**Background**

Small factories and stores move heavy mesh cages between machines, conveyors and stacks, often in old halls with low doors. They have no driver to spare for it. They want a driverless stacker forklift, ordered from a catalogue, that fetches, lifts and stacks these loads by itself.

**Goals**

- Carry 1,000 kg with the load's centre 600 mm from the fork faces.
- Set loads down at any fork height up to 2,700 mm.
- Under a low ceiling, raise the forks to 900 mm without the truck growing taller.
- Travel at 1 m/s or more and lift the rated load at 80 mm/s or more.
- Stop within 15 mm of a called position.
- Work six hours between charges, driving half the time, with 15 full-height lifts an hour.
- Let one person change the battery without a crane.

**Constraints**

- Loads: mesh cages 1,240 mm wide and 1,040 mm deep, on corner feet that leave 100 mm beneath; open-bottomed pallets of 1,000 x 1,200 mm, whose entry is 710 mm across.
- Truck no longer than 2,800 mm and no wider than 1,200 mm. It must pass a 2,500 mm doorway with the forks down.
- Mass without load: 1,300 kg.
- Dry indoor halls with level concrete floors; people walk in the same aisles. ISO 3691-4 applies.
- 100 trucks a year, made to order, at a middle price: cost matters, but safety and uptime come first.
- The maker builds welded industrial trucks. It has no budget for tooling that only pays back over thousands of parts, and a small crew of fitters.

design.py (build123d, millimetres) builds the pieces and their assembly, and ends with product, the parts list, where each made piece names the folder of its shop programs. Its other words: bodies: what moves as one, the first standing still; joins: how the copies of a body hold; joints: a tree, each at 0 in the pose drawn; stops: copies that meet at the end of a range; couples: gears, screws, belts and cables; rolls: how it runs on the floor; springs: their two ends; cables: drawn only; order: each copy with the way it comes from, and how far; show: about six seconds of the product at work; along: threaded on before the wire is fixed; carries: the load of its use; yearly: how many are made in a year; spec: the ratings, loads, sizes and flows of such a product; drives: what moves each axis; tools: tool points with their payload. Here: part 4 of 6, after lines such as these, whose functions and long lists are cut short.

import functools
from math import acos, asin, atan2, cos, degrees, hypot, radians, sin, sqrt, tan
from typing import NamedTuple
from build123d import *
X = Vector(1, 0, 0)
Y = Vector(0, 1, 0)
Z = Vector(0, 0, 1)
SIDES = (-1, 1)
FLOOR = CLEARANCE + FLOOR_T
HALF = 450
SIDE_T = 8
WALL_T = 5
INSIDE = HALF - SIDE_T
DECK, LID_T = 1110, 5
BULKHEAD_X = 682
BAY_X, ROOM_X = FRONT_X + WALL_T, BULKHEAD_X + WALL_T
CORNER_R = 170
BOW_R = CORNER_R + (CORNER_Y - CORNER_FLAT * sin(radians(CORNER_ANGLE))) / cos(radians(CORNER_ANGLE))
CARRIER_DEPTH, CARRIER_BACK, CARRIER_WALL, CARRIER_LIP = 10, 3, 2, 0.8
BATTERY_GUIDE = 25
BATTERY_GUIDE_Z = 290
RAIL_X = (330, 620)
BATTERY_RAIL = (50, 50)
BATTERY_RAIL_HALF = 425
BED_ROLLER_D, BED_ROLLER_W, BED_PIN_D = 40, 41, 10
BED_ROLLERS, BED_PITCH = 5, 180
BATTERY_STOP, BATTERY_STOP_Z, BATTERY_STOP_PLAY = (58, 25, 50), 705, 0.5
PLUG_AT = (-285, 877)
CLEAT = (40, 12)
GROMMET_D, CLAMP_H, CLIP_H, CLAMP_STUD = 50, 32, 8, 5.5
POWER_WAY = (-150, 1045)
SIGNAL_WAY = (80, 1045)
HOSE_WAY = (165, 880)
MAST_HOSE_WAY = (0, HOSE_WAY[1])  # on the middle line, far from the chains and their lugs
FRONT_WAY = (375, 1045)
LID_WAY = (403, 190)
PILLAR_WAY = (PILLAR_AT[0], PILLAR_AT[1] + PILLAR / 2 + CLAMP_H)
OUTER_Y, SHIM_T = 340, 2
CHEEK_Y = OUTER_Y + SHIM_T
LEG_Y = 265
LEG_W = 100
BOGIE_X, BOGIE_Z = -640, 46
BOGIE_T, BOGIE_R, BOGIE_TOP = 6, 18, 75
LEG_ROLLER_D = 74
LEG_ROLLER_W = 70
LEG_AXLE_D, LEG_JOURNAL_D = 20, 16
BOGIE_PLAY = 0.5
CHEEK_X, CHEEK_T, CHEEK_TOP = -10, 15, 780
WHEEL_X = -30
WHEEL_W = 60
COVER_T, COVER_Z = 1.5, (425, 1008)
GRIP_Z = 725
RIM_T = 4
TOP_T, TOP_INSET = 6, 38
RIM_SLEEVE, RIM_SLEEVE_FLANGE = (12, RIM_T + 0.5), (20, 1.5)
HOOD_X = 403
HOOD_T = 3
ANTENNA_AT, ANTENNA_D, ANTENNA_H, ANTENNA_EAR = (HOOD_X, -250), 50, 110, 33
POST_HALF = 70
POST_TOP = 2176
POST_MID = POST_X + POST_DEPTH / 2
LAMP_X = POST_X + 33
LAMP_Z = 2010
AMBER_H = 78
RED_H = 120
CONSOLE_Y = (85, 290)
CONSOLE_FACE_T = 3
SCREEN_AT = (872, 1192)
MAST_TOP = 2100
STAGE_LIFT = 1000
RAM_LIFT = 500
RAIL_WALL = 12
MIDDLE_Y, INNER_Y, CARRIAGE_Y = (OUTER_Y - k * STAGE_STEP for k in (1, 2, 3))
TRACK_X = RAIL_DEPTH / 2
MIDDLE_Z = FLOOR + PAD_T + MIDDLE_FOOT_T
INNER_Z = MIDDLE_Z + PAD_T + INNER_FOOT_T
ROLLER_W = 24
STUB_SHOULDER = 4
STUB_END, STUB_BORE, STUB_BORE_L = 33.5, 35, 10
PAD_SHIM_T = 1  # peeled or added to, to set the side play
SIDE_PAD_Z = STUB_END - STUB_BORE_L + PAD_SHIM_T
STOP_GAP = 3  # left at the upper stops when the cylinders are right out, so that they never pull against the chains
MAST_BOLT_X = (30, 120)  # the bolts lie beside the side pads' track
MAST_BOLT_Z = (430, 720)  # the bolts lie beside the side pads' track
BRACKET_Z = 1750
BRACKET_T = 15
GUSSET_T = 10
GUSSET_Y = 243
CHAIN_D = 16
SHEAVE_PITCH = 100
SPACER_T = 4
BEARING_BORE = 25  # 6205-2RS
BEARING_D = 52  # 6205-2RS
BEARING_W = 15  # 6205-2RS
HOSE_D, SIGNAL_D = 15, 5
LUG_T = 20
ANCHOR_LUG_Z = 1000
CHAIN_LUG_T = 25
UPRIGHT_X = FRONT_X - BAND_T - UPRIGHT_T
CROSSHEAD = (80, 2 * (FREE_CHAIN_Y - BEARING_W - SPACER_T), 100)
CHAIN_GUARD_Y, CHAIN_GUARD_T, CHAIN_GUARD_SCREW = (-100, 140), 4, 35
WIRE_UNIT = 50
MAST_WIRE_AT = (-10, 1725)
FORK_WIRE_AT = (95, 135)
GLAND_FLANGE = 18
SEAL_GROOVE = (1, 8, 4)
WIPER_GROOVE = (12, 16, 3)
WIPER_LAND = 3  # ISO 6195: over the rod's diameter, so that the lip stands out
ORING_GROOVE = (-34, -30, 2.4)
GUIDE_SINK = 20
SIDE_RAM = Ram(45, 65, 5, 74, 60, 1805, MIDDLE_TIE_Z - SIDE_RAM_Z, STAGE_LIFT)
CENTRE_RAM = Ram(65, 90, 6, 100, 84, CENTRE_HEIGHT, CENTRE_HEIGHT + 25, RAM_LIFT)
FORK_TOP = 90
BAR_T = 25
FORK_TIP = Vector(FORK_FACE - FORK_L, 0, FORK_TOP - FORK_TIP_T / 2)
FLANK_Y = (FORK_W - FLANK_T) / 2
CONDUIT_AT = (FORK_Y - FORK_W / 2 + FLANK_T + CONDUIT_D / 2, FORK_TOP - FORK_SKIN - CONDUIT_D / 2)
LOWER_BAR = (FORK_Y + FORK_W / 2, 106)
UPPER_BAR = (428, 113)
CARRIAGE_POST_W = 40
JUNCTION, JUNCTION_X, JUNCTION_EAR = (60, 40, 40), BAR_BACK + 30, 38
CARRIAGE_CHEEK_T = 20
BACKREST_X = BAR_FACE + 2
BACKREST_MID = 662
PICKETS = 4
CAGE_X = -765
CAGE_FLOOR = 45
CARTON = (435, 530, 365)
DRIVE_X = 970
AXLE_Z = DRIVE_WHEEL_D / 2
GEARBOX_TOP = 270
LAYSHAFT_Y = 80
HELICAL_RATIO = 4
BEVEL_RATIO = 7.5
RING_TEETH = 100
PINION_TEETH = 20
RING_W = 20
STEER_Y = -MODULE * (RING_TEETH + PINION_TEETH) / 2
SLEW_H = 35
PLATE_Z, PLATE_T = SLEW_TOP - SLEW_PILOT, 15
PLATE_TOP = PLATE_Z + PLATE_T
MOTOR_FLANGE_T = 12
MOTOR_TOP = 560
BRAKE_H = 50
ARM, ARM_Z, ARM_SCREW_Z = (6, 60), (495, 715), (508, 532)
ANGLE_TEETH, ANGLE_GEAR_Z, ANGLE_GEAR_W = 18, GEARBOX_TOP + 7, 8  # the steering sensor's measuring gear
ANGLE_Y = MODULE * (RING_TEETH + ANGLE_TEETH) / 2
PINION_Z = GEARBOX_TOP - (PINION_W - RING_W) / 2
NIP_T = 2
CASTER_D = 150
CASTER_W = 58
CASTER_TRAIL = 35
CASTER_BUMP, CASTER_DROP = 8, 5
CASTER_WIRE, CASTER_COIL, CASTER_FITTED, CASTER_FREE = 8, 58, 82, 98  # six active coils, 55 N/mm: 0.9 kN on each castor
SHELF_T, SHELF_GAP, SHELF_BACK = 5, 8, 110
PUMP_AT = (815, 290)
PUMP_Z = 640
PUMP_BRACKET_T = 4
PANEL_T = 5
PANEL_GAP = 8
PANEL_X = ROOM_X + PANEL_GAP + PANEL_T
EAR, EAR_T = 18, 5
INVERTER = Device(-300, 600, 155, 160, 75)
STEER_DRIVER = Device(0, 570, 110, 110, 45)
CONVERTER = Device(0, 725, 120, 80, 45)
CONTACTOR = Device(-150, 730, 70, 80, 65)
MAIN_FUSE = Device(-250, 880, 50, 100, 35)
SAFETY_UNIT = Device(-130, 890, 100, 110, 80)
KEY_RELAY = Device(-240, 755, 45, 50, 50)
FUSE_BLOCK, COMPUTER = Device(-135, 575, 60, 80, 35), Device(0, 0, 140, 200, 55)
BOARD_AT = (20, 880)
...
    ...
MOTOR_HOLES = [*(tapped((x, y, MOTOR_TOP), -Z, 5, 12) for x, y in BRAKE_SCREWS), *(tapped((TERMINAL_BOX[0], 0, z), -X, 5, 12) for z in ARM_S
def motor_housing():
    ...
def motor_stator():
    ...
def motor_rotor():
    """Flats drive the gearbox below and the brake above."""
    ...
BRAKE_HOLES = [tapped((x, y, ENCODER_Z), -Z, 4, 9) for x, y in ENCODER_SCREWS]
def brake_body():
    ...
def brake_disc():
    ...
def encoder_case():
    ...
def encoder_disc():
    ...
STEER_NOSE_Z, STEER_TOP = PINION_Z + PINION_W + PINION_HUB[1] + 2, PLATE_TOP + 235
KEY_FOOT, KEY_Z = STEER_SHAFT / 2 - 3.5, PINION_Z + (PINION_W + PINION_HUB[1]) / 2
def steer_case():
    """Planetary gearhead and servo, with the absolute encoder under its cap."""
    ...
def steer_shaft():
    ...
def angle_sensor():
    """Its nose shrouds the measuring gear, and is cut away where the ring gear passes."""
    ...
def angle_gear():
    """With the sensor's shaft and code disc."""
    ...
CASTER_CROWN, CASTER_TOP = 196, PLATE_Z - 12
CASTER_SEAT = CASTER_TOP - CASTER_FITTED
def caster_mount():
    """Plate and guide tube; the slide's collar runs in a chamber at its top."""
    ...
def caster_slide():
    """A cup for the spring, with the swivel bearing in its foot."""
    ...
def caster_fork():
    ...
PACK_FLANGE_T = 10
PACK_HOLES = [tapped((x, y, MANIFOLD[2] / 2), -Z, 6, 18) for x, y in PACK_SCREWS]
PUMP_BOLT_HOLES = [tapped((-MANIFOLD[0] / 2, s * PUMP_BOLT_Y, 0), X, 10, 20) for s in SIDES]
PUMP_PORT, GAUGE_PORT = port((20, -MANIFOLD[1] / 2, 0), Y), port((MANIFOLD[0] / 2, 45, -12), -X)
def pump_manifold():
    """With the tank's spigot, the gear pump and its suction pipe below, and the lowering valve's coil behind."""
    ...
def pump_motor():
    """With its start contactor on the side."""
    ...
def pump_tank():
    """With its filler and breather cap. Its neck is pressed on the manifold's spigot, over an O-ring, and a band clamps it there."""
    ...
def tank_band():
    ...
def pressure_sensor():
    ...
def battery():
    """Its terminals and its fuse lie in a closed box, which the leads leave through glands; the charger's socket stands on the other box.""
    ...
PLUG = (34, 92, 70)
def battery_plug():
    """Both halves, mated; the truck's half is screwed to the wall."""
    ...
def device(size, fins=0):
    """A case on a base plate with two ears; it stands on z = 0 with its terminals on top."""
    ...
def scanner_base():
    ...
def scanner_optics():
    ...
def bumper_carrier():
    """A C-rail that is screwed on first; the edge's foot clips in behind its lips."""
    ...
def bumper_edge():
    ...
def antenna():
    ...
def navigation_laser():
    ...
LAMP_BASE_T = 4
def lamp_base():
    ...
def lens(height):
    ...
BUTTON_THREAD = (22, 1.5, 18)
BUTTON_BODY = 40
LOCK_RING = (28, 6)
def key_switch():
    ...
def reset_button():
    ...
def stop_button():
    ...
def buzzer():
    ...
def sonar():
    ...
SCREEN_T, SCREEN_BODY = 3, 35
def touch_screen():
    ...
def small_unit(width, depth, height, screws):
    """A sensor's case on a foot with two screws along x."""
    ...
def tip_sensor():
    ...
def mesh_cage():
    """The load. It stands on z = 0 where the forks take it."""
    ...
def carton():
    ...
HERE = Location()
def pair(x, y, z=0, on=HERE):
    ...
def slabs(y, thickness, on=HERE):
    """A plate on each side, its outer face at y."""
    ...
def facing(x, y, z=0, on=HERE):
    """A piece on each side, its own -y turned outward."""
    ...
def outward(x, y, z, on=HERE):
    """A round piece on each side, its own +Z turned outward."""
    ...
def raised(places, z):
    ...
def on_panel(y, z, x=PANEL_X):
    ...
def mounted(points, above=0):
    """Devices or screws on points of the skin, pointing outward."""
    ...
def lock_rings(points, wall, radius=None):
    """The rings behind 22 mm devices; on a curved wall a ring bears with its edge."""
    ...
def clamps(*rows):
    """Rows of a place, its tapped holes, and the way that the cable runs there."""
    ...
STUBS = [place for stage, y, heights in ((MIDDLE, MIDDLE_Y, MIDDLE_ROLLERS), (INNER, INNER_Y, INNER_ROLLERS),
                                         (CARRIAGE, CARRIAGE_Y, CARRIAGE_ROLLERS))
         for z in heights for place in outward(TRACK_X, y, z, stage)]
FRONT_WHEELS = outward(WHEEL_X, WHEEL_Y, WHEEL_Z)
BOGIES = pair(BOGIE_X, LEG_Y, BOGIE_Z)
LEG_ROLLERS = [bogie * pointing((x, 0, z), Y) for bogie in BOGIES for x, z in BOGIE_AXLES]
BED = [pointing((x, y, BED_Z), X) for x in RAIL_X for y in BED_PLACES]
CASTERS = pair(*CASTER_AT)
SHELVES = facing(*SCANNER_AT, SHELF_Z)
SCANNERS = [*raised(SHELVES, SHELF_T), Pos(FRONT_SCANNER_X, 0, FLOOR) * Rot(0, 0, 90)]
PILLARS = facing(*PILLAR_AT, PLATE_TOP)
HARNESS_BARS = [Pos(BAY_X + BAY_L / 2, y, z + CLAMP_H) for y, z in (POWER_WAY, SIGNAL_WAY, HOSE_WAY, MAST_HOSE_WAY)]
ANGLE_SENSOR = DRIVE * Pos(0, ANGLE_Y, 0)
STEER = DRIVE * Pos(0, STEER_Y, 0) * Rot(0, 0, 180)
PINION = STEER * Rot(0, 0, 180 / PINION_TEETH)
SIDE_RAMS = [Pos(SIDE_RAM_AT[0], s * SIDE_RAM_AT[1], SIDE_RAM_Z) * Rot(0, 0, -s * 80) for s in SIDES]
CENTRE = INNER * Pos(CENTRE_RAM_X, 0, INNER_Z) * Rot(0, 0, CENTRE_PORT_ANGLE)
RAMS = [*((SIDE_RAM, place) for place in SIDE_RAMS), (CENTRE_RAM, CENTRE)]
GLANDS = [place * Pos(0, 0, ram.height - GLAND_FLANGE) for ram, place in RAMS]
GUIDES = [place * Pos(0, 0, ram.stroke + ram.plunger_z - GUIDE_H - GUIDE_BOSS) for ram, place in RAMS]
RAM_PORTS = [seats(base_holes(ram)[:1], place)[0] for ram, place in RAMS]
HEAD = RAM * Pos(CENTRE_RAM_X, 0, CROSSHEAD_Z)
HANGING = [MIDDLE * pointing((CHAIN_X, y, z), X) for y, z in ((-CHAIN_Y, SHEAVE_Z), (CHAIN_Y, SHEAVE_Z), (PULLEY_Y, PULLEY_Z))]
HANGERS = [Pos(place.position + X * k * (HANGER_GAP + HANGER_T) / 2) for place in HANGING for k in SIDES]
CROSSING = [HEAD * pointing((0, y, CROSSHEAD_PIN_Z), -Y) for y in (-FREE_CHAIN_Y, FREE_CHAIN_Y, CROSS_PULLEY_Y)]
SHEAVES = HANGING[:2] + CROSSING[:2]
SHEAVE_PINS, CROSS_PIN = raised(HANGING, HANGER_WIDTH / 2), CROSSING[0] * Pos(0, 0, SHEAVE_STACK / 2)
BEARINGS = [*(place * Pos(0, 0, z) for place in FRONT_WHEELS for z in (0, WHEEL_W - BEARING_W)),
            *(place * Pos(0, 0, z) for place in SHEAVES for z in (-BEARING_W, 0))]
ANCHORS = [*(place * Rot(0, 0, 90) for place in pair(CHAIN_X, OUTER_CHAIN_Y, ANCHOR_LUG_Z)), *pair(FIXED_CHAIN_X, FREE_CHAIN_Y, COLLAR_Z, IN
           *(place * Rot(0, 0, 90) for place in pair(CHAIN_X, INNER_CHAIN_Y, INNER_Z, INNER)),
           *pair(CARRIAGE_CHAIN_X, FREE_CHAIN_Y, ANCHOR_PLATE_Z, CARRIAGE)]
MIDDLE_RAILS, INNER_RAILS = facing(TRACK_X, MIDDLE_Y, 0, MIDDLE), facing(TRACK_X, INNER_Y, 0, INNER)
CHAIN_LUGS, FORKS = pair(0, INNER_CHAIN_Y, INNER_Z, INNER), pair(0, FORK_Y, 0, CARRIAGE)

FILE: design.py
BATTERY_STOPS, WHEEL_COVERS = pair(BAY_X, BATTERY_STOP_Y, BATTERY_STOP_Z), facing(WHEEL_X, INSIDE)
HOOD_BLOCKS = facing(HOOD_X, HOOD_BLOCK_Y, DECK)
PUMP = Pos(*PUMP_AT, PUMP_Z)
LAMPS = [Location(Plane((LAMP_X, s * POST_HALF, LAMP_Z), x_dir=-s * X, z_dir=s * Y)) for s in SIDES]
SCREEN_PLACE = Location(Plane((SCREEN_AT[0], CONSOLE_Y[1], SCREEN_AT[1]), x_dir=-X, z_dir=Y))
BOARD_PLACE = on_panel(*BOARD_AT, PANEL_X + STANDOFF_H)
NECKS = [place * Pos(0, 0, ram.neck_z) for ram, place in RAMS]
LOAD = CARRIAGE * Pos(CAGE_X, 0, FORK_TOP)

AT = {
    "Side frame": slabs(HALF, SIDE_T), "Door": slabs(HALF, SIDE_T), "Door tongue": slabs(INSIDE, SIDE_T),
    "Mast cheek": slabs(CHEEK_Y + CHEEK_T, CHEEK_T),
    "Door screw": [place for x in DOOR_SCREW_X for place in outward(x, HALF, DOOR_SCREW_Z)],
    "Pillar": PILLARS, "Lid cleat": facing(BAY_X + BAY_L / 2, INSIDE - CLEAT[0] / 2, DECK - LID_T - CLEAT[1]),
    "Battery rail": [Pos(x, 0, FLOOR) * Rot(0, 0, 90) for x in RAIL_X], "Bed roller": raised(BED, -BED_ROLLER_W / 2),
    "Bed pin": raised(BED, -BATTERY_RAIL[0] / 2), "Harness bar": HARNESS_BARS,
    "Battery guide": [Pos(x, BATTERY_RAIL_HALF, BATTERY_GUIDE_Z) * Rot(90, 0, 0)
                      for x in (BAY_X + BATTERY_GUIDE / 2, BULKHEAD_X - BATTERY_GUIDE / 2)],
    "Weld nut": [pointing(hole.at + hole.along * WALL_T, hole.along) for hole in WALL_STOP_HOLES + BULKHEAD_HOLES],
    "Battery stop": BATTERY_STOPS, "Battery stop screw": seats(WALL_STOP_HOLES, above=BATTERY_STOP[0]),
    "Plug screw": seats(WALL_PLUG_HOLES, above=PLUG[0]),
    "Wall grommet": [*(pointing((BAY_X, *way), -X) for way in (MAST_HOSE_WAY, FRONT_WAY)),
                     *(pointing((ROOM_X, *way), -X) for way in (POWER_WAY, SIGNAL_WAY, HOSE_WAY)), pointing((*LID_WAY, DECK), -Z)],
    "Console grommet": [pointing((*CONSOLE_WAY, DECK), -Z)],
    "Plate grommet": [*(pointing((PILLAR_WAY[0], s * PILLAR_WAY[1], PLATE_TOP), -Z) for s in SIDES), pointing((BAY_X, *SIGNAL_WAY), -X)],
    "Cable clamp": clamps((HERE, FLOOR_CLAMP_HOLES, Y), (HERE, UPRIGHT_CLAMP_HOLES, Z), (INNER, UNDER_CLAMP_HOLES, Y), (INNER, TIE_CLAMP_HOLES, Z),
                          (CARRIAGE, PLATE_CLAMP_HOLES, Y), (HERE, BUZZER_CLAMP_HOLES, X), (HERE, LOOP_CLAMP_HOLES[1:], Y),
                          (DRIVE, ARM_CLAMP_HOLES[1:], Z)),
    "Harness clamp": clamps((DRIVE, ARM_CLAMP_HOLES[:1], Z), *((bar, HARNESS_BAR_HOLES, X) for bar in HARNESS_BARS[:2]),
                            (HERE, TRUNK_CLAMP_HOLES + LOOP_CLAMP_HOLES[:1], Y), (HERE, BRANCH_CLAMP_HOLES, X),
                            *((pillar, PILLAR_CLAMP_HOLES, Z) for pillar in PILLARS)),
    "Hose clamp": clamps((HARNESS_BARS[2], HARNESS_BAR_HOLES[1:], X), (HARNESS_BARS[3], HARNESS_BAR_HOLES[:1], X),
                         (HERE, WALL_CLAMP_HOLES + UPRIGHT_HOSE_HOLES, Z)),
    "Twin clamp": clamps((INNER, TWIN_CLAMP_HOLES, Z)),
    "Cable clip": clamps((HERE, BEAM_CLIP_HOLES, Y), (HERE, WALL_CLIP_HOLES, Z), (CARRIAGE, BAR_CLIP_HOLES, Y)),
    "Leg": pair(0, LEG_Y), "Leg roller": LEG_ROLLERS, "Leg axle": LEG_ROLLERS,
    "Bogie plate": [bogie * Pos(0, s * ((LEG_ROLLER_W + BOGIE_T) / 2 + BOGIE_PLAY), 0) for bogie in BOGIES for s in SIDES],
    "Bogie pin": raised(outward(BOGIE_X, LEG_Y, BOGIE_Z), -LEG_W / 2),
    "Axle set screw": [seat for place in pair(0, LEG_Y) for seat in seats(LEG_LOCK_HOLES, place, -0.025)],
    "Wheel guard": pair(WHEEL_X, INSIDE - GUARD_W / 2), "Wheel axle": raised(FRONT_WHEELS, -AXLE_SHOULDER),
    "Front wheel": raised(FRONT_WHEELS, WHEEL_W / 2),
    "Inner sleeve": raised(FRONT_WHEELS, BEARING_W), "Outer sleeve": raised(FRONT_WHEELS, WHEEL_W), "Wheel cover": WHEEL_COVERS,
    "Wheel cover screw": [seats(WHEEL_COVER_HOLES, place)[0] for place in WHEEL_COVERS], "Bearing inner": BEARINGS, "Bearing outer": BEARINGS,
    "Caster mount": CASTERS, "Caster slide": CASTERS, "Caster spring": raised(CASTERS, CASTER_SEAT), "Caster fork": CASTERS,
    "Caster wheel": [place * pointing((CASTER_TRAIL, 0, CASTER_D / 2), Y) for place in CASTERS],
    "Caster screw": seats(PLATE_CASTER_HOLES),
    "Scanner base": SCANNERS, "Scanner optics": SCANNERS, "Scanner screw": seats(SCANNER_HOLES),
    "Scanner shelf": SHELVES, "Corner scanner screw": [seat for place in SHELVES for seat in seats(SHELF_SCANNER_HOLES, place)],
    "Shelf spacer": seats(FLOOR_SHELF_HOLES), "Shelf screw": seats(FLOOR_SHELF_HOLES, above=SHELF_GAP + SHELF_T),
    "Bumper screw": seats(BUMPER_HOLES, above=CARRIER_BACK),
    "Wheel bolt": seats(OUTPUT_HOLES, DRIVE, WHEEL_WEB[1] - WHEEL_WEB[0]),
    "Gear screw": seats(GEARBOX_HOLES[:8], DRIVE, RING_W + SLEW_H - SLEW_SINK), "Slewing screw": seats(PLATE_SLEW_HOLES),
    "Motor screw": seats(GEARBOX_HOLES[8:], DRIVE, MOTOR_FLANGE_T), "Brake screw": seats(MOTOR_HOLES[:3], DRIVE, BRAKE_H),
    "Encoder screw": seats(BRAKE_HOLES, DRIVE, 3), "Arm screw": seats(MOTOR_HOLES[3:], DRIVE, ARM[0]),
    "Steering screw": seats(PLATE_STEER_HOLES + PLATE_SENSOR_HOLES, above=10), "Guard screw": seats(PLATE_GUARD_HOLES, above=NIP_T),
    "Pinion set screw": seats(PINION_HOLES, PINION * Pos(0, 0, PINION_Z)),
    "Pack screw": seats(PACK_HOLES, PUMP, PACK_FLANGE_T), "Pump screw": seats(PUMP_BOLT_HOLES, PUMP, PUMP_BRACKET_T),
    "Pressure sensor": seats([GAUGE_PORT], PUMP),
    "Bracket bolt": seats(BULKHEAD_PUMP_HOLES, above=PUMP_BRACKET_T),
    "Panel spacer": seats(BULKHEAD_PANEL_HOLES), "Panel screw": seats(BULKHEAD_PANEL_HOLES, above=PANEL_GAP + PANEL_T),
    "Device screw": seats(PANEL_DEVICE_HOLES, above=EAR_T), "Computer screw": seats(LID_COMPUTER_HOLES, above=EAR_T),
    "Board spacer": seats(PANEL_BOARD_HOLES), "Board screw": seats(PANEL_BOARD_HOLES, above=STANDOFF_H + BOARD_T),
    "Grip pocket": [Pos(0, 0, GRIP_Z) * Rot(turn, 0, 0) * GRIP_PLACE for turn in (180, 0)], "Cover screw": mounted(COVER_POINTS, COVER_T),
    "Rim screw": seats(TOP_RIM_HOLES, above=RIM_SLEEVE[1] + RIM_SLEEVE_FLANGE[1]), "Rim sleeve": seats(TOP_RIM_HOLES),
    "Lid screw": seats(LID_SCREW_HOLES), "Antenna screw": seats(LID_ANTENNA_HOLES, above=3),
    "Hood block": HOOD_BLOCKS, "Hood screw": [seat for place in HOOD_BLOCKS for seat in seats(HOOD_BLOCK_HOLES, place, HOOD_T)],
    "Key switch": mounted(KEY_POINTS), "Reset button": mounted(RESET_POINTS), "Stop button": mounted(STOP_POINTS), "Buzzer": mounted([BUZZER_POINT]),
    "Sonar": mounted(SONAR_POINTS),
    "Lock ring": [*lock_rings(KEY_POINTS + RESET_POINTS, RIM_T), *lock_rings(STOP_POINTS, RIM_T, CORNER_R - RIM_T - 2),
                  *lock_rings([BUZZER_POINT], RIM_T, BOW_R), *lock_rings(SONAR_POINTS, SIDE_T, CORNER_R - SIDE_T)],
    "Post bolt": seats(TOP_POST_HOLES), "Laser screw": seats(POST_CAP_HOLES, above=LASER_FLANGE_T), "Console screw": seats(TOP_CONSOLE_HOLES),
    "Lamp base": LAMPS, "Red lens": LAMPS, "Amber lens": [place * Pos(0, k * (RED_H + AMBER_H) / 2, 0) for place in LAMPS for k in SIDES],
    "Lamp screw": seats(POST_LAMP_HOLES, above=LAMP_BASE_T),
    "Screen screw": [SCREEN_PLACE * Pos(u, v, SCREEN_T) for u, v in SCREEN_SCREWS],
    "Outer rail": facing(TRACK_X, OUTER_Y), "Middle rail": MIDDLE_RAILS, "Inner rail": INNER_RAILS,
    "Cylinder bracket": [Pos(0, 0, BRACKET_Z + BRACKET_T) * Rot(180, 0, 0), Pos(0, 0, BRACKET_Z)], "Anchor lug": pair(0, OUTER_CHAIN_Y, ANCHOR_LUG_Z),
    "Mast shim": slabs(CHEEK_Y, SHIM_T), "Band bolt": seats(WALL_BOLT_HOLES),
    "Mast bolt": [place for z in MAST_BOLT_Z for x in MAST_BOLT_X for place in outward(x, CHEEK_Y + CHEEK_T, z)],
    "Block screw": seats(UPRIGHT_BLOCK_HOLES), "Hose fitting": [*seats(BLOCK_PORTS), *seats([PUMP_PORT], PUMP)],
    "Port plug": seats([BLOCK_PLUG]), "Burst valve": RAM_PORTS,
    "Middle gusset": pair(0, GUSSET_Y + GUSSET_T / 2, 0, MIDDLE), "Plunger bolt": seats(MIDDLE_TIE_HOLES, MIDDLE),
    "Hanger": HANGERS[:4], "Pulley hanger": HANGERS[4:],
    "Chain lug": CHAIN_LUGS, "Lug bolt": [seat for place in CHAIN_LUGS for seat in seats(LUG_BOLT_HOLES, place)],
    "Collar screw": seats(TIE_COLLAR_HOLES, INNER),
    "Roller stub": STUBS, "Roller inner": raised(STUBS, STUB_SHOULDER), "Roller outer": raised(STUBS, STUB_SHOULDER),
    "Pad shim": raised(STUBS, SIDE_PAD_Z - PAD_SHIM_T), "Side pad": raised(STUBS, SIDE_PAD_Z),
    "Roller clip": raised(STUBS, STUB_GROOVE_Z + 0.05),
    "Stop block": [*(place * Pos(0, RAIL_WALL, INNER_STOP_Z) for place in MIDDLE_RAILS),
                   *(place * Pos(0, RAIL_WALL, CARRIAGE_STOP_Z) for place in INNER_RAILS)],
    "Stop screw": [*(seat for place in MIDDLE_RAILS for seat in seats(MIDDLE_STOP_HOLES, place)),
                   *(seat for place in INNER_RAILS for seat in seats(INNER_STOP_HOLES, place))],
    "Stop pad": [*pair(TRACK_X, MIDDLE_Y - 30, FLOOR), *pair(TRACK_X, INNER_Y - 30, MIDDLE_Z, MIDDLE),
                 *pair(TRACK_X - 20, CARRIAGE_Y - 14, INNER_Z, INNER)],
    "Sheave": SHEAVES, "Sheave pin": SHEAVE_PINS,
    "Spacer": [*(place * Pos(0, 0, z) for place in SHEAVES for z in (-BEARING_W - SPACER_T, BEARING_W)), CROSS_PIN * Pos(0, 0, -CROSS_STACK)],
    "Circlip": [*raised(SHEAVE_PINS, -SHEAVE_GRIP - CLIP_T - 0.05), CROSS_PIN * Pos(0, 0, -CROSS_GRIP - CLIP_T - 0.05)],
    "Crosshead set screw": seats(CROSSHEAD_HOLES[:1], HEAD, 8 - (CROSSHEAD[0] - CENTRE_RAM.rod) / 2),
    "Chain guard screw": seats(CROSSHEAD_HOLES[1:], HEAD, CHAIN_GUARD_T),
    "Adjusting anchor": ANCHORS[:4], "Chain anchor": ANCHORS[4:], "Anchor nut": raised(ANCHORS, -NUT_H),
    "Anchor lock nut": [*raised(ANCHORS[:4], LUG_T), *raised(ANCHORS[4:6], CHAIN_LUG_T), *raised(ANCHORS[6:], LUG_T)],
    "Side base": SIDE_RAMS, "Side barrel": SIDE_RAMS, "Side neck": NECKS[:2], "Side gland": GLANDS[:2], "Side guide": GUIDES[:2],
    "Side plunger": raised(SIDE_RAMS, STAGE_LIFT),
    "Side rod seal": GLANDS[:2], "Side wiper": GLANDS[:2], "Side gland ring": raised(GLANDS[:2], sum(ORING_GROOVE[:2]) / 2),
    "Bleed screw": [seats(neck_holes(ram), place)[0] for (ram, _), place in zip(RAMS, NECKS)],
    "Guide screw": [place * Pos(0, 0, GUIDE_SINK) * Rot(180, 0, 0) for place in GUIDES],
    "Draw wire unit": [Location(Plane((UPRIGHT_X, *MAST_WIRE_AT), x_dir=Z, z_dir=-X)),
                       INNER * Location(Plane((*FORK_WIRE_AT, INNER_TOP_Z), x_dir=X, z_dir=-Z))],
    "Wire unit screw": [*seats(UPRIGHT_WIRE_HOLES, above=3), *seats(INNER_TOP_HOLES, INNER, 3)],
    "Carriage cheek": slabs(CARRIAGE_Y, CARRIAGE_CHEEK_T, CARRIAGE), "Fork": FORKS, "Fork tip": FORKS,
    "Fork flank": [place for fork in FORKS for place in pair(0, FLANK_Y, 0, fork)], "Fork conduit": pair(0, *CONDUIT_AT, CARRIAGE),
    "Carriage post": pair(0, LOWER_BAR[0] - CARRIAGE_POST_W / 2, 0, CARRIAGE),
    "Backrest bar": [CARRIAGE * Pos(BACKREST_X, ((k + 1) / (PICKETS + 1) - 0.5) * 2 * UPPER_BAR[0], BACKREST_MID) for k in range(PICKETS)],
    "Backrest bolt": seats(BACKREST_HOLES, CARRIAGE), "Sensor screw": seats(BAR_SENSOR_HOLES + JUNCTION_HOLES, CARRIAGE, 3),
    "Tip sensor": [place * pointing(FORK_TIP + X, -X) for place in FORKS],
    "Carton": [LOAD * Pos(i * CARTON[0] / 2, j * CARTON[1] / 2, CAGE_FLOOR + k * CARTON[2]) for k in (0, 1) for i in SIDES for j in SIDES],
}


def placed(name, piece):
    return [place * piece for place in AT[name]]


def rod_seal(ram):
    """As it lies free: the plunger spreads its lip."""
    low, high, depth = SEAL_GROOVE
    return ring(ram.rod - 0.35 * depth, ram.rod + 2 * depth, high - low - 0.5, low)


def wiper(ram):
    """Its heel lies in the groove and its lip stands out over the gland."""
    (low, high, depth), neck, lip = WIPER_GROOVE, ram.rod + WIPER_LAND - 0.2, ram.rod - 0.6
    with BuildPart() as part:
        turned([(ram.rod + 0.4, low), (ram.rod + 2 * depth, low), (ram.rod + 2 * depth, high - 0.5), (neck, high - 0.5), (neck, GLAND_FLANGE),
                (lip, GLAND_FLANGE + 1), (lip, GLAND_FLANGE), (ram.rod + 0.4, high)])
    return part.part


def gland_ring(ram):
    return o_ring(ram.bore - 4, 3)


if __name__ == "__main__":
    assembly = Compound(children=[
        HERE * make_floor_plate(),  # Floor plate-1
        *placed("Side frame", make_side_frame()),  # Side frame
        HERE * make_front_wall(),  # Front wall-1
        HERE * make_bulkhead(),  # Bulkhead-1
        HERE * make_skirt(),  # Skirt-1
        HERE * make_drive_plate(),  # Drive plate-1
        *placed("Pillar", make_pillar()),  # Pillar
        HERE * make_top_plate(),  # Top plate-1
        HERE * make_cover_hoop(),  # Cover hoop-1
        *placed("Battery rail", make_battery_rail()),  # Battery rail
        *placed("Bed roller", sleeve(BED_ROLLER_D, BED_PIN_D + 0.06, BED_ROLLER_W)),  # Bed roller
        *placed("Bed pin", dowel(BED_PIN_D, BATTERY_RAIL[0])),  # Bed pin
        *placed("Harness bar", make_harness_bar()),  # Harness bar
        *placed("Battery guide", make_battery_guide()),  # Battery guide
        *placed("Weld nut", weld_nut()),  # Weld nut
        *placed("Lid cleat", make_lid_cleat()),  # Lid cleat
        *placed("Mast cheek", make_mast_cheek()),  # Mast cheek
        HERE * make_leg_beam(),  # Leg beam-1
        *placed("Leg", make_leg()),  # Leg
        *placed("Wheel guard", make_wheel_guard()),  # Wheel guard

        *placed("Wheel axle", make_wheel_axle()),  # Wheel axle
        *placed("Leg roller", tyre(LEG_ROLLER_D, LEG_ROLLER_W, LEG_AXLE_D + 0.06)),  # Leg roller
        *placed("Leg axle", make_leg_axle()),  # Leg axle
        *placed("Bogie plate", make_bogie_plate()),  # Bogie plate
        *placed("Bogie pin", make_bogie_pin()),  # Bogie pin
        *placed("Axle set screw", set_screw(4, 10)),  # Axle set screw
        *placed("Front wheel", front_wheel()),  # Front wheel
        *placed("Bearing inner", sleeve(33.6, BEARING_BORE, BEARING_W, 0.3)),  # Bearing inner
        *placed("Bearing outer", sleeve(BEARING_D, 34.2, BEARING_W, 0.3)),  # Bearing outer
        *placed("Inner sleeve", make_inner_sleeve()),  # Inner sleeve
        *placed("Outer sleeve", make_outer_sleeve()),  # Outer sleeve
        *placed("Wheel cover", make_wheel_cover()),  # Wheel cover
        *placed("Wheel cover screw", sunk_screw(8, 25)),  # Wheel cover screw
        *placed("Caster mount", caster_mount()),  # Caster mount
        *placed("Caster slide", caster_slide()),  # Caster slide
        *placed("Caster spring", ring(CASTER_COIL - 2 * CASTER_WIRE, CASTER_COIL, CASTER_FITTED)),  # Caster spring
        *placed("Caster fork", caster_fork()),  # Caster fork
        *placed("Caster wheel", tyre(CASTER_D, CASTER_W, 20.06)),  # Caster wheel
        *placed("Caster screw", hex_bolt(10, 25)),  # Caster screw
        DRIVE * gearbox_case(),  # Gearbox case-1
        DRIVE * gearbox_input(),  # Gearbox input-1
        DRIVE * gearbox_layshaft(),  # Gearbox layshaft-1
        DRIVE * gearbox_output(),  # Gearbox output-1
        DRIVE * Pos(0, 0, AXLE_Z) * Rot(90, 0, 0) * drive_wheel(),  # Drive wheel-1
        *placed("Wheel bolt", cap_screw(10, 25)),  # Wheel bolt
        DRIVE * Pos(0, 0, GEARBOX_TOP) * make_ring_gear(),  # Ring gear-1
        DRIVE * slew_inner(),  # Slewing inner-1
        DRIVE * slew_outer(),  # Slewing outer-1
        *placed("Gear screw", cap_screw(8, 60)),  # Gear screw
        *placed("Slewing screw", cap_screw(8, 30)),  # Slewing screw
        DRIVE * motor_housing(),  # Motor housing-1
        DRIVE * motor_stator(),  # Motor stator-1
        DRIVE * motor_rotor(),  # Motor rotor-1
        *placed("Motor screw", cap_screw(6, 20)),  # Motor screw
        DRIVE * brake_body(),  # Brake body-1
        DRIVE * brake_disc(),  # Brake disc-1
        *placed("Brake screw", cap_screw(5, 60)),  # Brake screw
        DRIVE * encoder_case(),  # Encoder case-1
        DRIVE * encoder_disc(),  # Encoder disc-1
        *placed("Encoder screw", cap_screw(4, 10)),  # Encoder screw
        DRIVE * make_cable_arm(),  # Cable arm-1
        *placed("Arm screw", cap_screw(5, 16)),  # Arm screw
        ANGLE_SENSOR * angle_sensor(),  # Steering sensor-1
        ANGLE_SENSOR * angle_gear(),  # Sensor gear-1
        STEER * steer_case(),  # Steering motor-1
        PINION * steer_shaft(),  # Steering shaft-1
        *placed("Steering screw", cap_screw(6, 20)),  # Steering screw
        PINION * Pos(0, 0, PINION_Z) * make_pinion(),  # Pinion-1
        PINION * Pos(KEY_FOOT, 0, KEY_Z) * parallel_key(),  # Pinion key-1
        *placed("Pinion set screw", set_screw(6, 10)),  # Pinion set screw
        DRIVE * make_gear_guard(),  # Gear guard-1
        *placed("Guard screw", cap_screw(5, 10)),  # Guard screw
        HERE * make_pump_bracket(),  # Pump bracket-1
        PUMP * pump_manifold(),  # Pump manifold-1
        PUMP * pump_motor(),  # Pump motor-1
        PUMP * pump_tank(),  # Oil tank-1
        PUMP * tank_band(),  # Tank band-1
        *placed("Pressure sensor", pressure_sensor()),  # Pressure sensor
        *placed("Pack screw", cap_screw(6, 25)),  # Pack screw
        *placed("Pump screw", hex_bolt(10, 20)),  # Pump screw
        *placed("Bracket bolt", cap_screw(8, 16)),  # Bracket bolt
        HERE * make_panel(),  # Panel-1
        *placed("Panel spacer", ring(8.4, 18, PANEL_GAP)),  # Panel spacer
        *placed("Panel screw", cap_screw(8, 25)),  # Panel screw
        on_panel(INVERTER.y, INVERTER.z) * device(INVERTER, 7),  # Inverter-1
        on_panel(STEER_DRIVER.y, STEER_DRIVER.z) * device(STEER_DRIVER, 5),  # Steering driver-1
        on_panel(CONVERTER.y, CONVERTER.z) * device(CONVERTER, 6),  # Converter-1
        on_panel(CONTACTOR.y, CONTACTOR.z) * device(CONTACTOR),  # Line contactor-1
        on_panel(MAIN_FUSE.y, MAIN_FUSE.z) * device(MAIN_FUSE),  # Main fuse-1
        on_panel(FUSE_BLOCK.y, FUSE_BLOCK.z) * device(FUSE_BLOCK),  # Fuse block-1
        on_panel(SAFETY_UNIT.y, SAFETY_UNIT.z) * device(SAFETY_UNIT),  # Safety controller-1
        on_panel(KEY_RELAY.y, KEY_RELAY.z) * device(KEY_RELAY),  # Key relay-1
        *placed("Device screw", cap_screw(5, 10)),  # Device screw
        *placed("Board spacer", pillar_spacer()),  # Board spacer
        BOARD_PLACE * make_interface_board(),  # Interface board-1
        *placed("Board screw", cap_screw(3, 6)),  # Board screw
        *placed("Wall grommet", grommet(WALL_T)),  # Wall grommet
        *placed("Plate grommet", grommet(PLATE_T)),  # Plate grommet
        *placed("Console grommet", grommet(RIM_T + TOP_T, CONSOLE_WAY_D)),  # Console grommet
        *placed("Cable clamp", cable_clamp(13)),  # Cable clamp
        *placed("Harness clamp", cable_clamp(30)),  # Harness clamp
        *placed("Hose clamp", cable_clamp(HOSE_D + 0.5)),  # Hose clamp
        *placed("Twin clamp", twin_clamp()),  # Twin clamp
        *placed("Cable clip", cable_clamp(SIGNAL_D + 1, CLIP_H)),  # Cable clip
        *placed("Scanner base", scanner_base()),  # Scanner base
        *placed("Scanner optics", scanner_optics()),  # Scanner optics
        *placed("Scanner screw", sunk_screw(5, 20)),  # Scanner screw
        *placed("Scanner shelf", make_scanner_shelf()),  # Scanner shelf
        *placed("Corner scanner screw", sunk_screw(5, 12)),  # Corner scanner screw
        *placed("Shelf spacer", ring(8.4, 18, SHELF_GAP)),  # Shelf spacer
        *placed("Shelf screw", cap_screw(8, 25)),  # Shelf screw
        HERE * bumper_carrier(),  # Bumper carrier-1
        HERE * bumper_edge(),  # Bumper edge-1
        *placed("Bumper screw", button_screw(5, 12)),  # Bumper screw
        HERE * battery(),  # Battery-1
        *placed("Battery stop", make_battery_stop()),  # Battery stop
        *placed("Battery stop screw", cap_screw(8, 70)),  # Battery stop screw
        Pos(BAY_X, *PLUG_AT) * battery_plug(),  # Battery plug-1
        *placed("Plug screw", cap_screw(5, 40)),  # Plug screw
        *placed("Door", make_door()),  # Door
        *placed("Door tongue", make_door_tongue()),  # Door tongue
        *placed("Door screw", button_screw(6, 16)),  # Door screw
        HERE * make_rear_cover(),  # Rear cover-1
        *placed("Grip pocket", make_grip_pocket()),  # Grip pocket
        *placed("Cover screw", button_screw(5, 10)),  # Cover screw
        HERE * make_rim(),  # Rim-1
        *placed("Rim sleeve", flanged_sleeve()),  # Rim sleeve
        *placed("Rim screw", button_screw(6, 12)),  # Rim screw
        HERE * make_deck_lid(),  # Deck lid-1
        *placed("Lid screw", button_screw(6, 16)),  # Lid screw
        *placed("Hood block", make_hood_block()),  # Hood block
        Pos(HOOD_X, 0, DECK) * make_hood(),  # Hood-1
        *placed("Hood screw", button_screw(5, 12)),  # Hood screw
        Pos(HOOD_X, 0, DECK) * device(COMPUTER, 9),  # Computer-1
        *placed("Computer screw", cap_screw(5, 10)),  # Computer screw
        Pos(*ANTENNA_AT, DECK) * antenna(),  # Antenna-1
        *placed("Antenna screw", cap_screw(4, 8)),  # Antenna screw
        *placed("Key switch", key_switch()),  # Key switch
        *placed("Reset button", reset_button()),  # Reset button
        *placed("Stop button", stop_button()),  # Stop button
        *placed("Buzzer", buzzer()),  # Buzzer
        *placed("Sonar", sonar()),  # Sonar
        *placed("Lock ring", ring(BUTTON_THREAD[0], *LOCK_RING)),  # Lock ring
        HERE * make_post_shell(),  # Post shell-1
        HERE * make_post_front(),  # Post front-1
        HERE * make_post_foot(),  # Post foot-1
        HERE * make_post_cap(),  # Post cap-1
        *placed("Post bolt", cap_screw(10, 20)),  # Post bolt
        Pos(POST_MID, 0, POST_TOP) * navigation_laser(),  # Navigation laser-1
        *placed("Laser screw", button_screw(4, 8)),  # Laser screw
        *placed("Lamp base", lamp_base()),  # Lamp base
        *placed("Amber lens", lens(AMBER_H)),  # Amber lens
        *placed("Red lens", lens(RED_H)),  # Red lens
        *placed("Lamp screw", button_screw(3, 8)),  # Lamp screw
        Pos(0, CONSOLE_Y[0], 0) * make_console_shell(),  # Console shell-1
        Pos(0, CONSOLE_Y[0], 0) * make_console_back(),  # Console back-1
        Pos(0, CONSOLE_Y[1] - CONSOLE_FACE_T, 0) * make_console_face(),  # Console face-1
        HERE * make_console_foot(),  # Console foot-1
        *placed("Console screw", cap_screw(5, 16)),  # Console screw
        SCREEN_PLACE * touch_screen(),  # Touch screen-1
        *placed("Screen screw", button_screw(3, 6)),  # Screen screw
        *placed("Outer rail", make_outer_rail()),  # Outer rail
        HERE * make_base_tie(),  # Base tie-1
        HERE * make_deck_band(),  # Deck band-1
        HERE * make_top_band(),  # Top band-1
        *placed("Cylinder bracket", make_cylinder_bracket()),  # Cylinder bracket
        *placed("Anchor lug", make_anchor_lug()),  # Anchor lug
        HERE * make_upright(),  # Upright-1
        *placed("Mast shim", make_mast_shim()),  # Mast shim
        *placed("Mast bolt", hex_bolt(12, 30)),  # Mast bolt
        *placed("Band bolt", hex_bolt(10, 16)),  # Band bolt
        HERE * make_valve_block(),  # Valve block-1
        *placed("Block screw", cap_screw(8, 25)),  # Block screw
        *placed("Hose fitting", hose_fitting()),  # Hose fitting
        *placed("Burst valve", hose_fitting()),  # Burst valve
        *placed("Port plug", port_plug()),  # Port plug
        *placed("Middle rail", make_middle_rail()),  # Middle rail
        MIDDLE * make_middle_foot(),  # Middle foot-1
        MIDDLE * make_middle_tie(),  # Middle tie-1
        *placed("Middle gusset", make_middle_gusset()),  # Middle gusset
        *placed("Hanger", make_hanger()),  # Hanger
        *placed("Pulley hanger", make_pulley_hanger()),  # Pulley hanger
        *placed("Plunger bolt", hex_bolt(16, 60)),  # Plunger bolt
        *placed("Inner rail", make_inner_rail()),  # Inner rail
        INNER * make_inner_foot(),  # Inner foot-1
        INNER * make_inner_tie(),  # Inner tie-1
        INNER * make_inner_top(),  # Inner top-1
        *placed("Chain lug", make_chain_lug()),  # Chain lug
        *placed("Lug bolt", cap_screw(12, 45)),  # Lug bolt
        *placed("Collar screw", sunk_screw(8, 30)),  # Collar screw
        *placed("Roller stub", make_roller_stub()),  # Roller stub
        *placed("Roller inner", roller_inner()),  # Roller inner
        *placed("Roller outer", roller_outer()),  # Roller outer
        *placed("Roller clip", circlip(STUB_GROOVE, 52, STUB_CLIP_T)),  # Roller clip
        *placed("Pad shim", ring(25, STUB_BORE - 0.2, PAD_SHIM_T)),  # Pad shim
        *placed("Side pad", make_side_pad()),  # Side pad
        *placed("Stop block", make_stop_block()),  # Stop block
        *placed("Stop screw", sunk_screw(8, 30)),  # Stop screw
        *placed("Stop pad", make_stop_pad()),  # Stop pad
        *placed("Sheave", make_sheave()),  # Sheave
        CROSSING[2] * make_pulley(),  # Pulley-1
        HANGING[2] * make_hose_pulley(),  # Hose pulley-1
        *placed("Spacer", make_spacer()),  # Spacer
        *placed("Sheave pin", make_sheave_pin()),  # Sheave pin
        CROSS_PIN * make_cross_pin(),  # Cross pin-1
        *placed("Circlip", circlip(CLIP_GROOVE, 31, CLIP_T)),  # Circlip
        HEAD * make_crosshead(),  # Crosshead-1
        *placed("Crosshead set screw", set_screw(6, 8)),  # Crosshead set screw
        HEAD * Pos(0, 0, CROSSHEAD[2]) * make_chain_guard(),  # Chain guard-1
        *placed("Chain guard screw", cap_screw(8, 16)),  # Chain guard screw
        *placed("Adjusting anchor", chain_anchor(ADJUSTER_STUD)),  # Adjusting anchor
        *placed("Chain anchor", chain_anchor(ANCHOR_STUD)),  # Chain anchor
        *placed("Anchor nut", nut(16, NUT_H)),  # Anchor nut
        *placed("Anchor lock nut", nut(16, THIN_NUT_H)),  # Anchor lock nut
        *placed("Side base", make_side_base()),  # Side base
        *placed("Side barrel", make_side_barrel()),  # Side barrel
        *placed("Side neck", make_side_neck()),  # Side neck
        *placed("Side gland", make_side_gland()),  # Side gland
        *placed("Side guide", make_side_guide()),  # Side guide
        *placed("Side plunger", make_side_plunger()),  # Side plunger
        *placed("Side rod seal", rod_seal(SIDE_RAM)),  # Side rod seal
        *placed("Side wiper", wiper(SIDE_RAM)),  # Side wiper
        *placed("Side gland ring", gland_ring(SIDE_RAM)),  # Side gland ring
        CENTRE * make_centre_base(),  # Centre base-1
        CENTRE * make_centre_barrel(),  # Centre barrel-1
        NECKS[2] * make_centre_neck(),  # Centre neck-1
        GLANDS[2] * make_centre_gland(),  # Centre gland-1
        GUIDES[2] * make_centre_guide(),  # Centre guide-1
        CENTRE * Pos(0, 0, RAM_LIFT) * make_centre_plunger(),  # Centre plunger-1
        GLANDS[2] * rod_seal(CENTRE_RAM),  # Centre rod seal-1
        GLANDS[2] * wiper(CENTRE_RAM),  # Centre wiper-1
        GLANDS[2] * Pos(0, 0, sum(ORING_GROOVE[:2]) / 2) * gland_ring(CENTRE_RAM),  # Centre gland ring-1
        *placed("Guide screw", cap_screw(12, 40)),  # Guide screw
        *placed("Bleed screw", bleed_screw()),  # Bleed screw
        INNER * make_collar(),  # Collar-1
        *placed("Draw wire unit", small_unit(WIRE_UNIT, WIRE_UNIT, WIRE_UNIT, WIRE_EAR)),  # Draw wire unit
        *placed("Wire unit screw", cap_screw(4, 10)),  # Wire unit screw
        *placed("Carriage cheek", make_carriage_cheek()),  # Carriage cheek
        CARRIAGE * make_upper_bar(),  # Upper bar-1
        CARRIAGE * make_lower_bar(),  # Lower bar-1
        *placed("Carriage post", make_carriage_post()),  # Carriage post
        CARRIAGE * make_anchor_plate(),  # Anchor plate-1
        *placed("Fork", make_fork()),  # Fork
        *placed("Fork flank", make_fork_flank()),  # Fork flank
        *placed("Fork tip", make_fork_tip()),  # Fork tip
        *placed("Fork conduit", make_fork_conduit()),  # Fork conduit
        *placed("Tip sensor", tip_sensor()),  # Tip sensor
        CARRIAGE * make_backrest_frame(),  # Backrest frame-1
        CARRIAGE * Pos(BACKREST_X, 0, BACKREST_MID) * make_backrest_rail(),  # Backrest rail-1
        *placed("Backrest bar", make_backrest_bar()),  # Backrest bar
        *placed("Backrest bolt", hex_bolt(10, 30)),  # Backrest bolt
        CARRIAGE * Pos(BAR_MID, 0, SENSOR_Z) * Rot(0, 0, 90) * small_unit(32, BAR_T - 3, 30, SENSOR_SCREW_Y),  # Load sensor-1
        CARRIAGE * Pos(JUNCTION_X, 0, ANCHOR_PLATE_TOP) * Rot(0, 0, 90) * small_unit(*JUNCTION, JUNCTION_EAR),  # Junction box-1
        *placed("Sensor screw", cap_screw(4, 10)),  # Sensor screw
        LOAD * mesh_cage(),  # Cage-1
        *placed("Carton", carton()),  # Carton
    ])


# ================================================================ product
S235 = "mild steel S235"
S355 = "structural steel S355"
DC01 = "steel DC01"
C45 = "steel C45"
FREE_CUTTING = "free-cutting steel 11SMnPb30"
IRON = "ductile iron"
POM = "acetal (POM)"
YELLOW = "#e3cc1e paint"
DARK = "#2e2e2d paint"
BLACK = "blackened steel"
ZINC = "zinc steel"
PLASTIC = "black plastic"
RUBBER = "black rubber"
TYRE = "#2a2a2a plastic"
CASTER = f"sprung swivel castor 150 x 58, polyurethane, with compression spring {CASTER_WIRE} x {CASTER_COIL}, free length {CASTER_FREE}"
GEARBOX = "vertical traction gearbox 30:1, helical and spiral bevel reducer in oil, with taper roller bearings and shaft seal"
SLEWING_RING = "sealed four-point slewing ring bearing 180 x 286"
MOTOR = "AC traction motor 24 V 1.5 kW 3000 rpm"
BRAKE = "spring-applied brake 24 V 16 Nm"
ENCODER = "hollow-shaft incremental safety encoder 1024 lines, PL d, with two outputs"
STEER_MOTOR = "servo gear motor 24 V 400 W with 40:1 planetary gearhead and absolute encoder"
ANGLE_ENCODER = "absolute multiturn safety encoder 24 V, PL d, for slewing rings, with measuring gear module 3, 18 teeth"
POWER_PACK = "hydraulic power pack 24 V 3 kW, 10 l/min, with start contactor, check valve, 105 bar relief valve and proportional lowering valve"
BATTERY = "lithium iron phosphate traction battery 24 V 300 Ah with protection board, thermistors, fuse, CAN and charge socket, in a steel case"
SCANNER = "safety laser scanner 24 V 4 W, 275 degrees"
LAMP = "LED signal lamp 24 V 3 W, amber, red, amber"
MAST_ROLLER = "sealed mast roller bearing 45 x 125.5 x 24"


def made(name, material, finish, **more):
    return {"folder": name.lower().replace(" ", "_"), "material": material, "finish": finish, **more}


def standard(name, finish=None):
    return {"bought": name, **({"finish": finish} if finish else {})}


def bought(name, finish, grams, **more):
    return {"bought": name, "finish": finish, "grams": grams, **more}


def male(d, pitch, start, end):
    return {"male": True, "d": d, "pitch": pitch, "from": [0, 0, start], "to": [0, 0, end]}


def female(*sizes):
    return {**male(*sizes), "male": False}


NECK_THREAD = [male(*BUTTON_THREAD[:2], 0, -BUTTON_THREAD[2])]
CLAMP_THREAD = [male(6, 1, 0, -CLAMP_STUD)]


def every(*names):
    """All copies of these pieces."""
    return [f"{name}-{k + 1}" for name in names for k in range(len(AT.get(name, [HERE])))]


def some(name, *numbers):
    return [f"{name}-{k}" for k in numbers]


def joined(kind, *pairs):
    """Joins each copy of the first piece to the copy of the same number, or the only one, of the second."""
    found = []
    for first, second in pairs:
        a, b = (every(x) if isinstance(x, str) else x for x in (first, second))
        count = max(len(a), len(b))
        found += [[a[k % len(a)], b[k % len(b)], kind] for k in range(count)]
    return found


def span(first, last):
    return range(first, last + 1)


def roller_mounts(numbers):
    return [copy for name in ("Roller stub", "Roller inner", "Roller clip", "Pad shim", "Side pad") for copy in some(name, *numbers)]


def anchors(*numbers):
    """Of the eight, the first four hold the chains' fixed ends."""
    bolts = every("Adjusting anchor", "Chain anchor")
    return [*(bolts[k - 1] for k in numbers), *some("Anchor nut", *numbers), *some("Anchor lock nut", *numbers)]


# The bed's rollers turn on their pins only while the battery is changed; they stand with the chassis
BODIES = {
    "chassis": [],
    "drive unit": every("Gearbox case", "Ring gear", "Slewing inner", "Gear screw", "Motor housing", "Motor stator", "Motor screw", "Brake body",
                        "Brake screw", "Encoder case", "Encoder screw", "Cable arm", "Arm screw") + ["Harness clamp-1", "Cable clamp-13"],
    "drive wheel": every("Gearbox output", "Drive wheel", "Wheel bolt"),
    "layshaft": every("Gearbox layshaft"),
    "traction rotor": every("Gearbox input", "Motor rotor", "Brake disc", "Encoder disc"),
    "steering pinion": every("Steering shaft", "Pinion", "Pinion key", "Pinion set screw"),
    "sensor gear": every("Sensor gear"),
    **{f"caster slide {k}": some("Caster slide", k) for k in (1, 2)},
    **{f"caster {k}": some("Caster fork", k) for k in (1, 2)},
    **{f"caster wheel {k}": some("Caster wheel", k) for k in (1, 2)},
    **{f"front wheel {k}": some("Front wheel", k) + some("Bearing outer", 2 * k - 1, 2 * k) for k in (1, 2)},
    **{f"bogie {k}": some("Bogie plate", 2 * k - 1, 2 * k) + some("Leg axle", 2 * k - 1, 2 * k) for k in (1, 2)},
    **{f"leg roller {k}": some("Leg roller", k) for k in span(1, 4)},
    "middle stage": [*every("Middle rail", "Middle foot", "Middle tie", "Middle gusset", "Hanger", "Pulley hanger", "Plunger bolt", "Side plunger",
                            "Side guide", "Sheave pin"), *some("Guide screw", 1, 2),
                     *roller_mounts(span(1, 4)), *some("Stop block", 1, 2), *some("Stop screw", *span(1, 4)), *some("Stop pad", 3, 4),
                     *some("Spacer", *span(1, 4)), *some("Bearing inner", *span(5, 8)), *some("Circlip", 1, 2, 3)],
    "inner stage": [*every("Inner rail", "Inner foot", "Inner tie", "Inner top", "Chain lug", "Lug bolt", "Collar", "Collar screw", "Centre base",
                           "Centre barrel", "Centre neck", "Centre gland", "Centre rod seal", "Centre wiper", "Centre gland ring"),
                    *roller_mounts(span(5, 8)), *some("Stop block", 3, 4), *some("Stop screw", *span(5, 8)), *some("Stop pad", 5, 6),
                    *anchors(3, 4, 5, 6), "Burst valve-3", "Bleed screw-3", *some("Cable clamp", *span(6, 9)), "Twin clamp-1",
                    "Draw wire unit-2", *some("Wire unit screw", 3, 4)],
    "ram": [*every("Centre plunger", "Centre guide", "Crosshead", "Crosshead set screw", "Cross pin", "Chain guard", "Chain guard screw"),
            "Guide screw-3", "Circlip-4", *some("Spacer", *span(5, 9)), *some("Bearing inner", *span(9, 12))],
    "carriage": [*every("Carriage cheek", "Upper bar", "Lower bar", "Carriage post", "Anchor plate", "Fork", "Fork flank", "Fork tip", "Fork conduit",
                        "Backrest frame", "Backrest rail", "Backrest bar", "Backrest bolt", "Tip sensor", "Load sensor", "Junction box",
                        "Sensor screw", "Cage", "Carton"), *roller_mounts(span(9, 12)), *anchors(7, 8), "Cable clamp-10", *some("Cable clip", 6, 7)],
    **{f"mast roller {k}": some("Roller outer", k) for k in span(1, 12)},
    **{f"sheave {k}": some("Sheave", k) + some("Bearing outer", 2 * k + 3, 2 * k + 4) for k in span(1, 4)},
    "pulley 1": every("Hose pulley"),
    "pulley 2": every("Pulley"),
}

# Welds are MAG fillet or plug welds, made in jigs before painting; the weld nuts are projection-welded.
# Each leg's root is butt-welded right through, from both bevels; along its sides run fillets of 10 on top and 7 below and at the ears' fronts.
# The beam's ends have fillets of 12 above and behind, and of 7 in front.
# The roller stubs' plug welds and the seams round the cylinders' bases are dressed flush; the drive plate is stitch-welded, to keep it flat.
# Socket cap screws are class 12.9, the other screws 10.9. Screws in steel, and the cylinders' glands, go in with medium thread locker.
# The lenses come bonded to their lamp. The motor's shaft drives the gearbox's input by its flat.
JOINS = [
    *joined("weld", ("Mast cheek", "Floor plate"), ("Leg beam", "Floor plate"), ("Mast cheek", "Leg beam"), ("Leg", "Leg beam"),
            ("Leg", "Floor plate"), ("Wheel axle", "Mast cheek"), ("Harness bar", "Front wall"), ("Harness bar", "Bulkhead"),
            ("Wheel guard", "Mast cheek"), ("Front wall", "Floor plate"), ("Mast cheek", "Front wall"), ("Bulkhead", "Floor plate"),
            ("Battery rail", "Floor plate"), ("Side frame", "Floor plate"), ("Side frame", "Front wall"), ("Side frame", "Bulkhead"),
            ("Lid cleat", "Side frame"), ("Skirt", "Side frame"), ("Skirt", "Floor plate"), ("Drive plate", "Skirt"), ("Drive plate", "Bulkhead"),
            ("Pillar", "Drive plate"), ("Pillar", "Top plate"), ("Top plate", "Bulkhead"), ("Cover hoop", "Pillar"), ("Cover hoop", "Side frame"),
            ("Battery guide", every("Front wall", "Bulkhead")), ("Front wall", some("Weld nut", *span(1, 4))),
            ("Bulkhead", some("Weld nut", *span(5, 12))), ("Door tongue", "Door"), ("Hood block", "Deck lid"), ("Post foot", "Post shell"),
            ("Post front", "Post shell"), ("Post cap", "Post shell"), ("Console foot", "Console shell"), ("Console back", "Console shell"),
            ("Console face", "Console shell")),
    *joined("weld", ("Outer rail", "Base tie"), ("Outer rail", "Deck band"), ("Outer rail", "Top band"), ("Cylinder bracket", "Outer rail"),
            ("Anchor lug", "Deck band"), ("Upright", "Deck band"), ("Middle rail", "Middle foot"), ("Middle rail", "Middle tie"),
            ("Middle gusset", "Middle tie"), ("Middle gusset", "Middle rail"), ("Hanger", "Middle tie"), ("Pulley hanger", "Middle tie"),
            ("Inner rail", "Inner foot"), ("Inner rail", "Inner tie"), ("Inner rail", "Inner top"), (some("Roller stub", *span(1, 4)), "Middle rail"),
            (some("Roller stub", *span(5, 8)), "Inner rail"), (some("Roller stub", *span(9, 12)), "Carriage cheek"), ("Carriage cheek", "Upper bar"),
            ("Carriage cheek", "Lower bar"), ("Anchor plate", "Lower bar"), ("Carriage cheek", "Anchor plate"), ("Backrest rail", "Backrest frame"),
            ("Carriage post", "Upper bar"), ("Carriage post", "Lower bar"),
            (some("Fork flank", 1, 3, 2, 4), "Fork"), (some("Fork flank", 1, 3, 2, 4), "Fork tip"), ("Fork tip", "Fork"), ("Fork conduit", "Fork"),
            ("Fork flank", "Upper bar"), ("Fork flank", "Lower bar"),
            ("Backrest bar", "Backrest rail"), ("Backrest bar", "Backrest frame"), ("Side base", "Side barrel"), ("Side neck", "Side barrel"),
            ("Centre base", "Centre barrel"), ("Centre neck", "Centre barrel"), ("Collar", "Centre barrel")),
    *joined("press", (some("Bearing outer", 1, 3, 2, 4), "Front wheel"), (some("Bearing outer", 5, 7, 9, 11, 6, 8, 10, 12), "Sheave")),
    *joined("press", ("Side pad", "Roller stub"), ("Leg axle", "Bogie plate"), ("Leg axle", some("Bogie plate", 2, 1, 4, 3)),
            (some("Bed pin", *span(1, BED_ROLLERS)), ["Battery rail-1"]), (some("Bed pin", *span(BED_ROLLERS + 1, len(BED))), ["Battery rail-2"])),
    *joined("press", ("Encoder disc", "Motor rotor")),  # the encoder's hub has a clamp ring of its own
    *joined("snap", (some("Circlip", 1, 2, 3), "Sheave pin"), (["Circlip-4"], "Cross pin"), ("Roller clip", "Roller stub"),
            ("Bumper edge", "Bumper carrier")),
    *joined("press", ("Oil tank", "Pump manifold")), *joined("clamp", ("Tank band", "Oil tank")),
    *joined("glue", ("Grip pocket", "Rear cover"), (some("Stop pad", 1, 2), "Floor plate"), (some("Stop pad", 3, 4), "Middle foot"),
            (some("Stop pad", 5, 6), "Inner foot"), ("Red lens", "Lamp base"), (some("Amber lens", 1, 3, 2, 4), "Lamp base")),
    *joined("rests", ("Battery", "Bed roller"), ("Cage", "Fork"), (some("Carton", *span(1, 4)), "Cage"),
            (some("Carton", *span(5, 8)), some("Carton", *span(1, 4)))),
]


def hinge(name, on, at, axis, moves=None, **more):
    return {"name": name, "type": "hinge", "on": on, "moves": moves or name, "at": list(at), "axis": list(axis), **more}


def lift(name, on, moves, stroke, spare=0):
    return {"name": name, "type": "slide", "on": on, "moves": moves, "at": [TRACK_X, 0, MAST_TOP], "axis": list(Z), "range": [-stroke, spare]}


ROLLER_STAGES = ("middle stage", "inner stage", "carriage")
JOINTS = [
    hinge("steering", "chassis", (DRIVE_X, 0, RACE_Z), Z, "drive unit", range=[-90, 90]),
    hinge("traction", "drive unit", (DRIVE_X, 0, AXLE_Z), Y, "drive wheel"),
    hinge("layshaft", "drive unit", (DRIVE_X, LAYSHAFT_Y, HELICAL_Z), Z),
    hinge("traction rotor", "drive unit", (DRIVE_X, 0, MOTOR_TOP), Z),
    hinge("steering pinion", "chassis", (DRIVE_X, STEER_Y, STEER_NOSE_Z), Z),
    hinge("sensor gear", "chassis", (DRIVE_X, ANGLE_Y, PLATE_Z), Z),
    # Castors and bogies follow an uneven floor, so their travel reaches below a level one.
    *({"name": f"caster slide {k + 1}", "type": "slide", "on": "chassis", "moves": f"caster slide {k + 1}",
       "at": list(place.position + Z * CASTER_SEAT), "axis": list(Z), "range": [-CASTER_DROP, CASTER_BUMP]} for k, place in enumerate(CASTERS)),
    *(hinge(f"caster {k + 1}", f"caster slide {k + 1}", place.position + Z * CASTER_CROWN, Z) for k, place in enumerate(CASTERS)),
    *(hinge(f"caster wheel {k + 1}", f"caster {k + 1}", place.position, Y) for k, place in enumerate(AT["Caster wheel"])),
    *(hinge(f"front wheel {k + 1}", "chassis", place.position, Y) for k, place in enumerate(AT["Front wheel"])),
    *(hinge(f"bogie {k + 1}", "chassis", place.position, Y, range=list(about(BOGIE_TILT))) for k, place in enumerate(BOGIES)),
    *(hinge(f"leg roller {k + 1}", f"bogie {k // 2 + 1}", place.position, Y) for k, place in enumerate(LEG_ROLLERS)),
    lift("mast lift", "chassis", "middle stage", STAGE_LIFT),
    lift("inner lift", "middle stage", "inner stage", STAGE_LIFT, STOP_GAP),
    lift("free lift", "inner stage", "ram", RAM_LIFT),
    lift("carriage lift", "inner stage", "carriage", 2 * RAM_LIFT, STOP_GAP),
    *(hinge(f"mast roller {k + 1}", ROLLER_STAGES[k // 4], place.position, Y) for k, place in enumerate(raised(STUBS, STUB_SHOULDER + ROLLER_W / 2))),
    *(hinge(f"sheave {k + 1}", *(("middle stage", place.position, X) if k < 2 else ("ram", place.position, Y))) for k, place in enumerate(SHEAVES)),
    hinge("pulley 1", "middle stage", HANGING[2].position, X),
    hinge("pulley 2", "ram", CROSSING[2].position, Y),
]

COUPLES = [
    {"follows": "steering pinion", "drive": "steering", "ratio": -RING_TEETH / PINION_TEETH, "between": ["Pinion-1", "Ring gear-1"]},
    {"follows": "sensor gear", "drive": "steering", "ratio": -RING_TEETH / ANGLE_TEETH, "between": ["Sensor gear-1", "Ring gear-1"]},
    {"follows": "layshaft", "drive": "traction", "ratio": BEVEL_RATIO, "between": ["Gearbox layshaft-1", "Gearbox output-1"], "unit": True},
    {"follows": "traction rotor", "drive": "layshaft", "ratio": -HELICAL_RATIO, "between": ["Gearbox input-1", "Gearbox layshaft-1"], "unit": True},
    {"follows": "inner lift", "drive": "mast lift", "ratio": 1, "cable": True},
    {"follows": "carriage lift", "drive": "free lift", "ratio": 2, "cable": True},
]


# ================================================================ chains, hoses and wiring
def on(body, place, *points):
    """Points of a cable that a moving body carries."""
    return [(body, (place * Pos(point)).position) for point in points]


def run(d, finish, *corners):
    """A cable laid in straight runs between corners, each bent to three and a half diameters. Plain points belong to the chassis."""
    points = [c if len(tuple(c)) == 2 else ("chassis", Vector(c)) for c in corners]
    ways = [(b - a).normalized() for (_, a), (_, b) in zip(points, points[1:])]
    through = [(*points[0], ways[0])]
    for (body, corner), before, after in zip(points[1:], ways, ways[1:]):
        back = 3.5 * d * tan(radians(before.get_angle(after)) / 2)
        through += [(body, corner - before * back, before), (body, corner + after * back, after)] if back > 0.5 else [(body, corner, after)]
    through.append((*points[-1], ways[-1]))
    return {"d": d, "finish": finish, "through": [[body, [round(v, 2) for v in at], [round(v, 4) for v in way]] for body, at, way in through]}


def over(body, wheel, start, radius):
    """The three points of a half turn over a wheel, coming up on the side that start points to."""
    at = wheel.position
    return [[body, list(at + start * radius), list(Z)], [body, list(at + Z * radius), list(-start)], [body, list(at - start * radius), list(-Z)]]


def spliced(*lengths):
    """One cable from runs and half turns."""
    return {**lengths[0], "through": [point for length in lengths for point in (length["through"] if isinstance(length, dict) else length)]}


def chain(k, fixed_body, body, moving_body):
    """A BL534 leaf chain from its adjusting anchor over a sheave to its other anchor."""
    start, end = (place.position + Z * (stud + ANCHOR_HEAD) for place, stud in ((ANCHORS[k], ADJUSTER_STUD), (ANCHORS[k + 4], ANCHOR_STUD)))
    side = Vector(start.X - end.X, start.Y - end.Y).normalized()
    return {"d": CHAIN_D, "finish": BLACK,
            "through": [[fixed_body, list(start), list(Z)], *over(body, SHEAVES[k], side, SHEAVE_PITCH / 2), [moving_body, list(end), list(-Z)]]}


def terminal(unit, u=0, v=0):
    return Vector(PANEL_X + unit.depth, unit.y + u, unit.z + v)


def board_plug(u, v):
    return Vector(PANEL_X + STANDOFF_H + BOARD_T, BOARD_AT[0] + u, BOARD_AT[1] + v)


def out_to(x, point):
    """Straight out of a terminal, to the plane in which its cable crosses the panel."""
    return Vector(x, point.Y, point.Z)


def jumper(d, finish, start, end, x):
    return run(d, finish, start, out_to(x, start), out_to(x, end), end)


def lead(d, finish, start, x, *corners):
    return run(d, finish, start, out_to(x, start), *corners)


def behind(point, extra=0):
    """The terminals of a 22 mm device."""
    at, inward = point
    return at + inward * (BUTTON_BODY + extra)


def tail(place, extra=0):
    """The end of a hose fitting."""
    return (place * Pos(0, 0, FITTING_L + extra)).position


RED = "#a01818 rubber"
BLUE = "#20304f rubber"
GREY = "#3a3a3a rubber"
ORANGE = "#c8641e rubber"
POWER_D = 10
SUPPLY_D = 6
SENSOR_D = 4
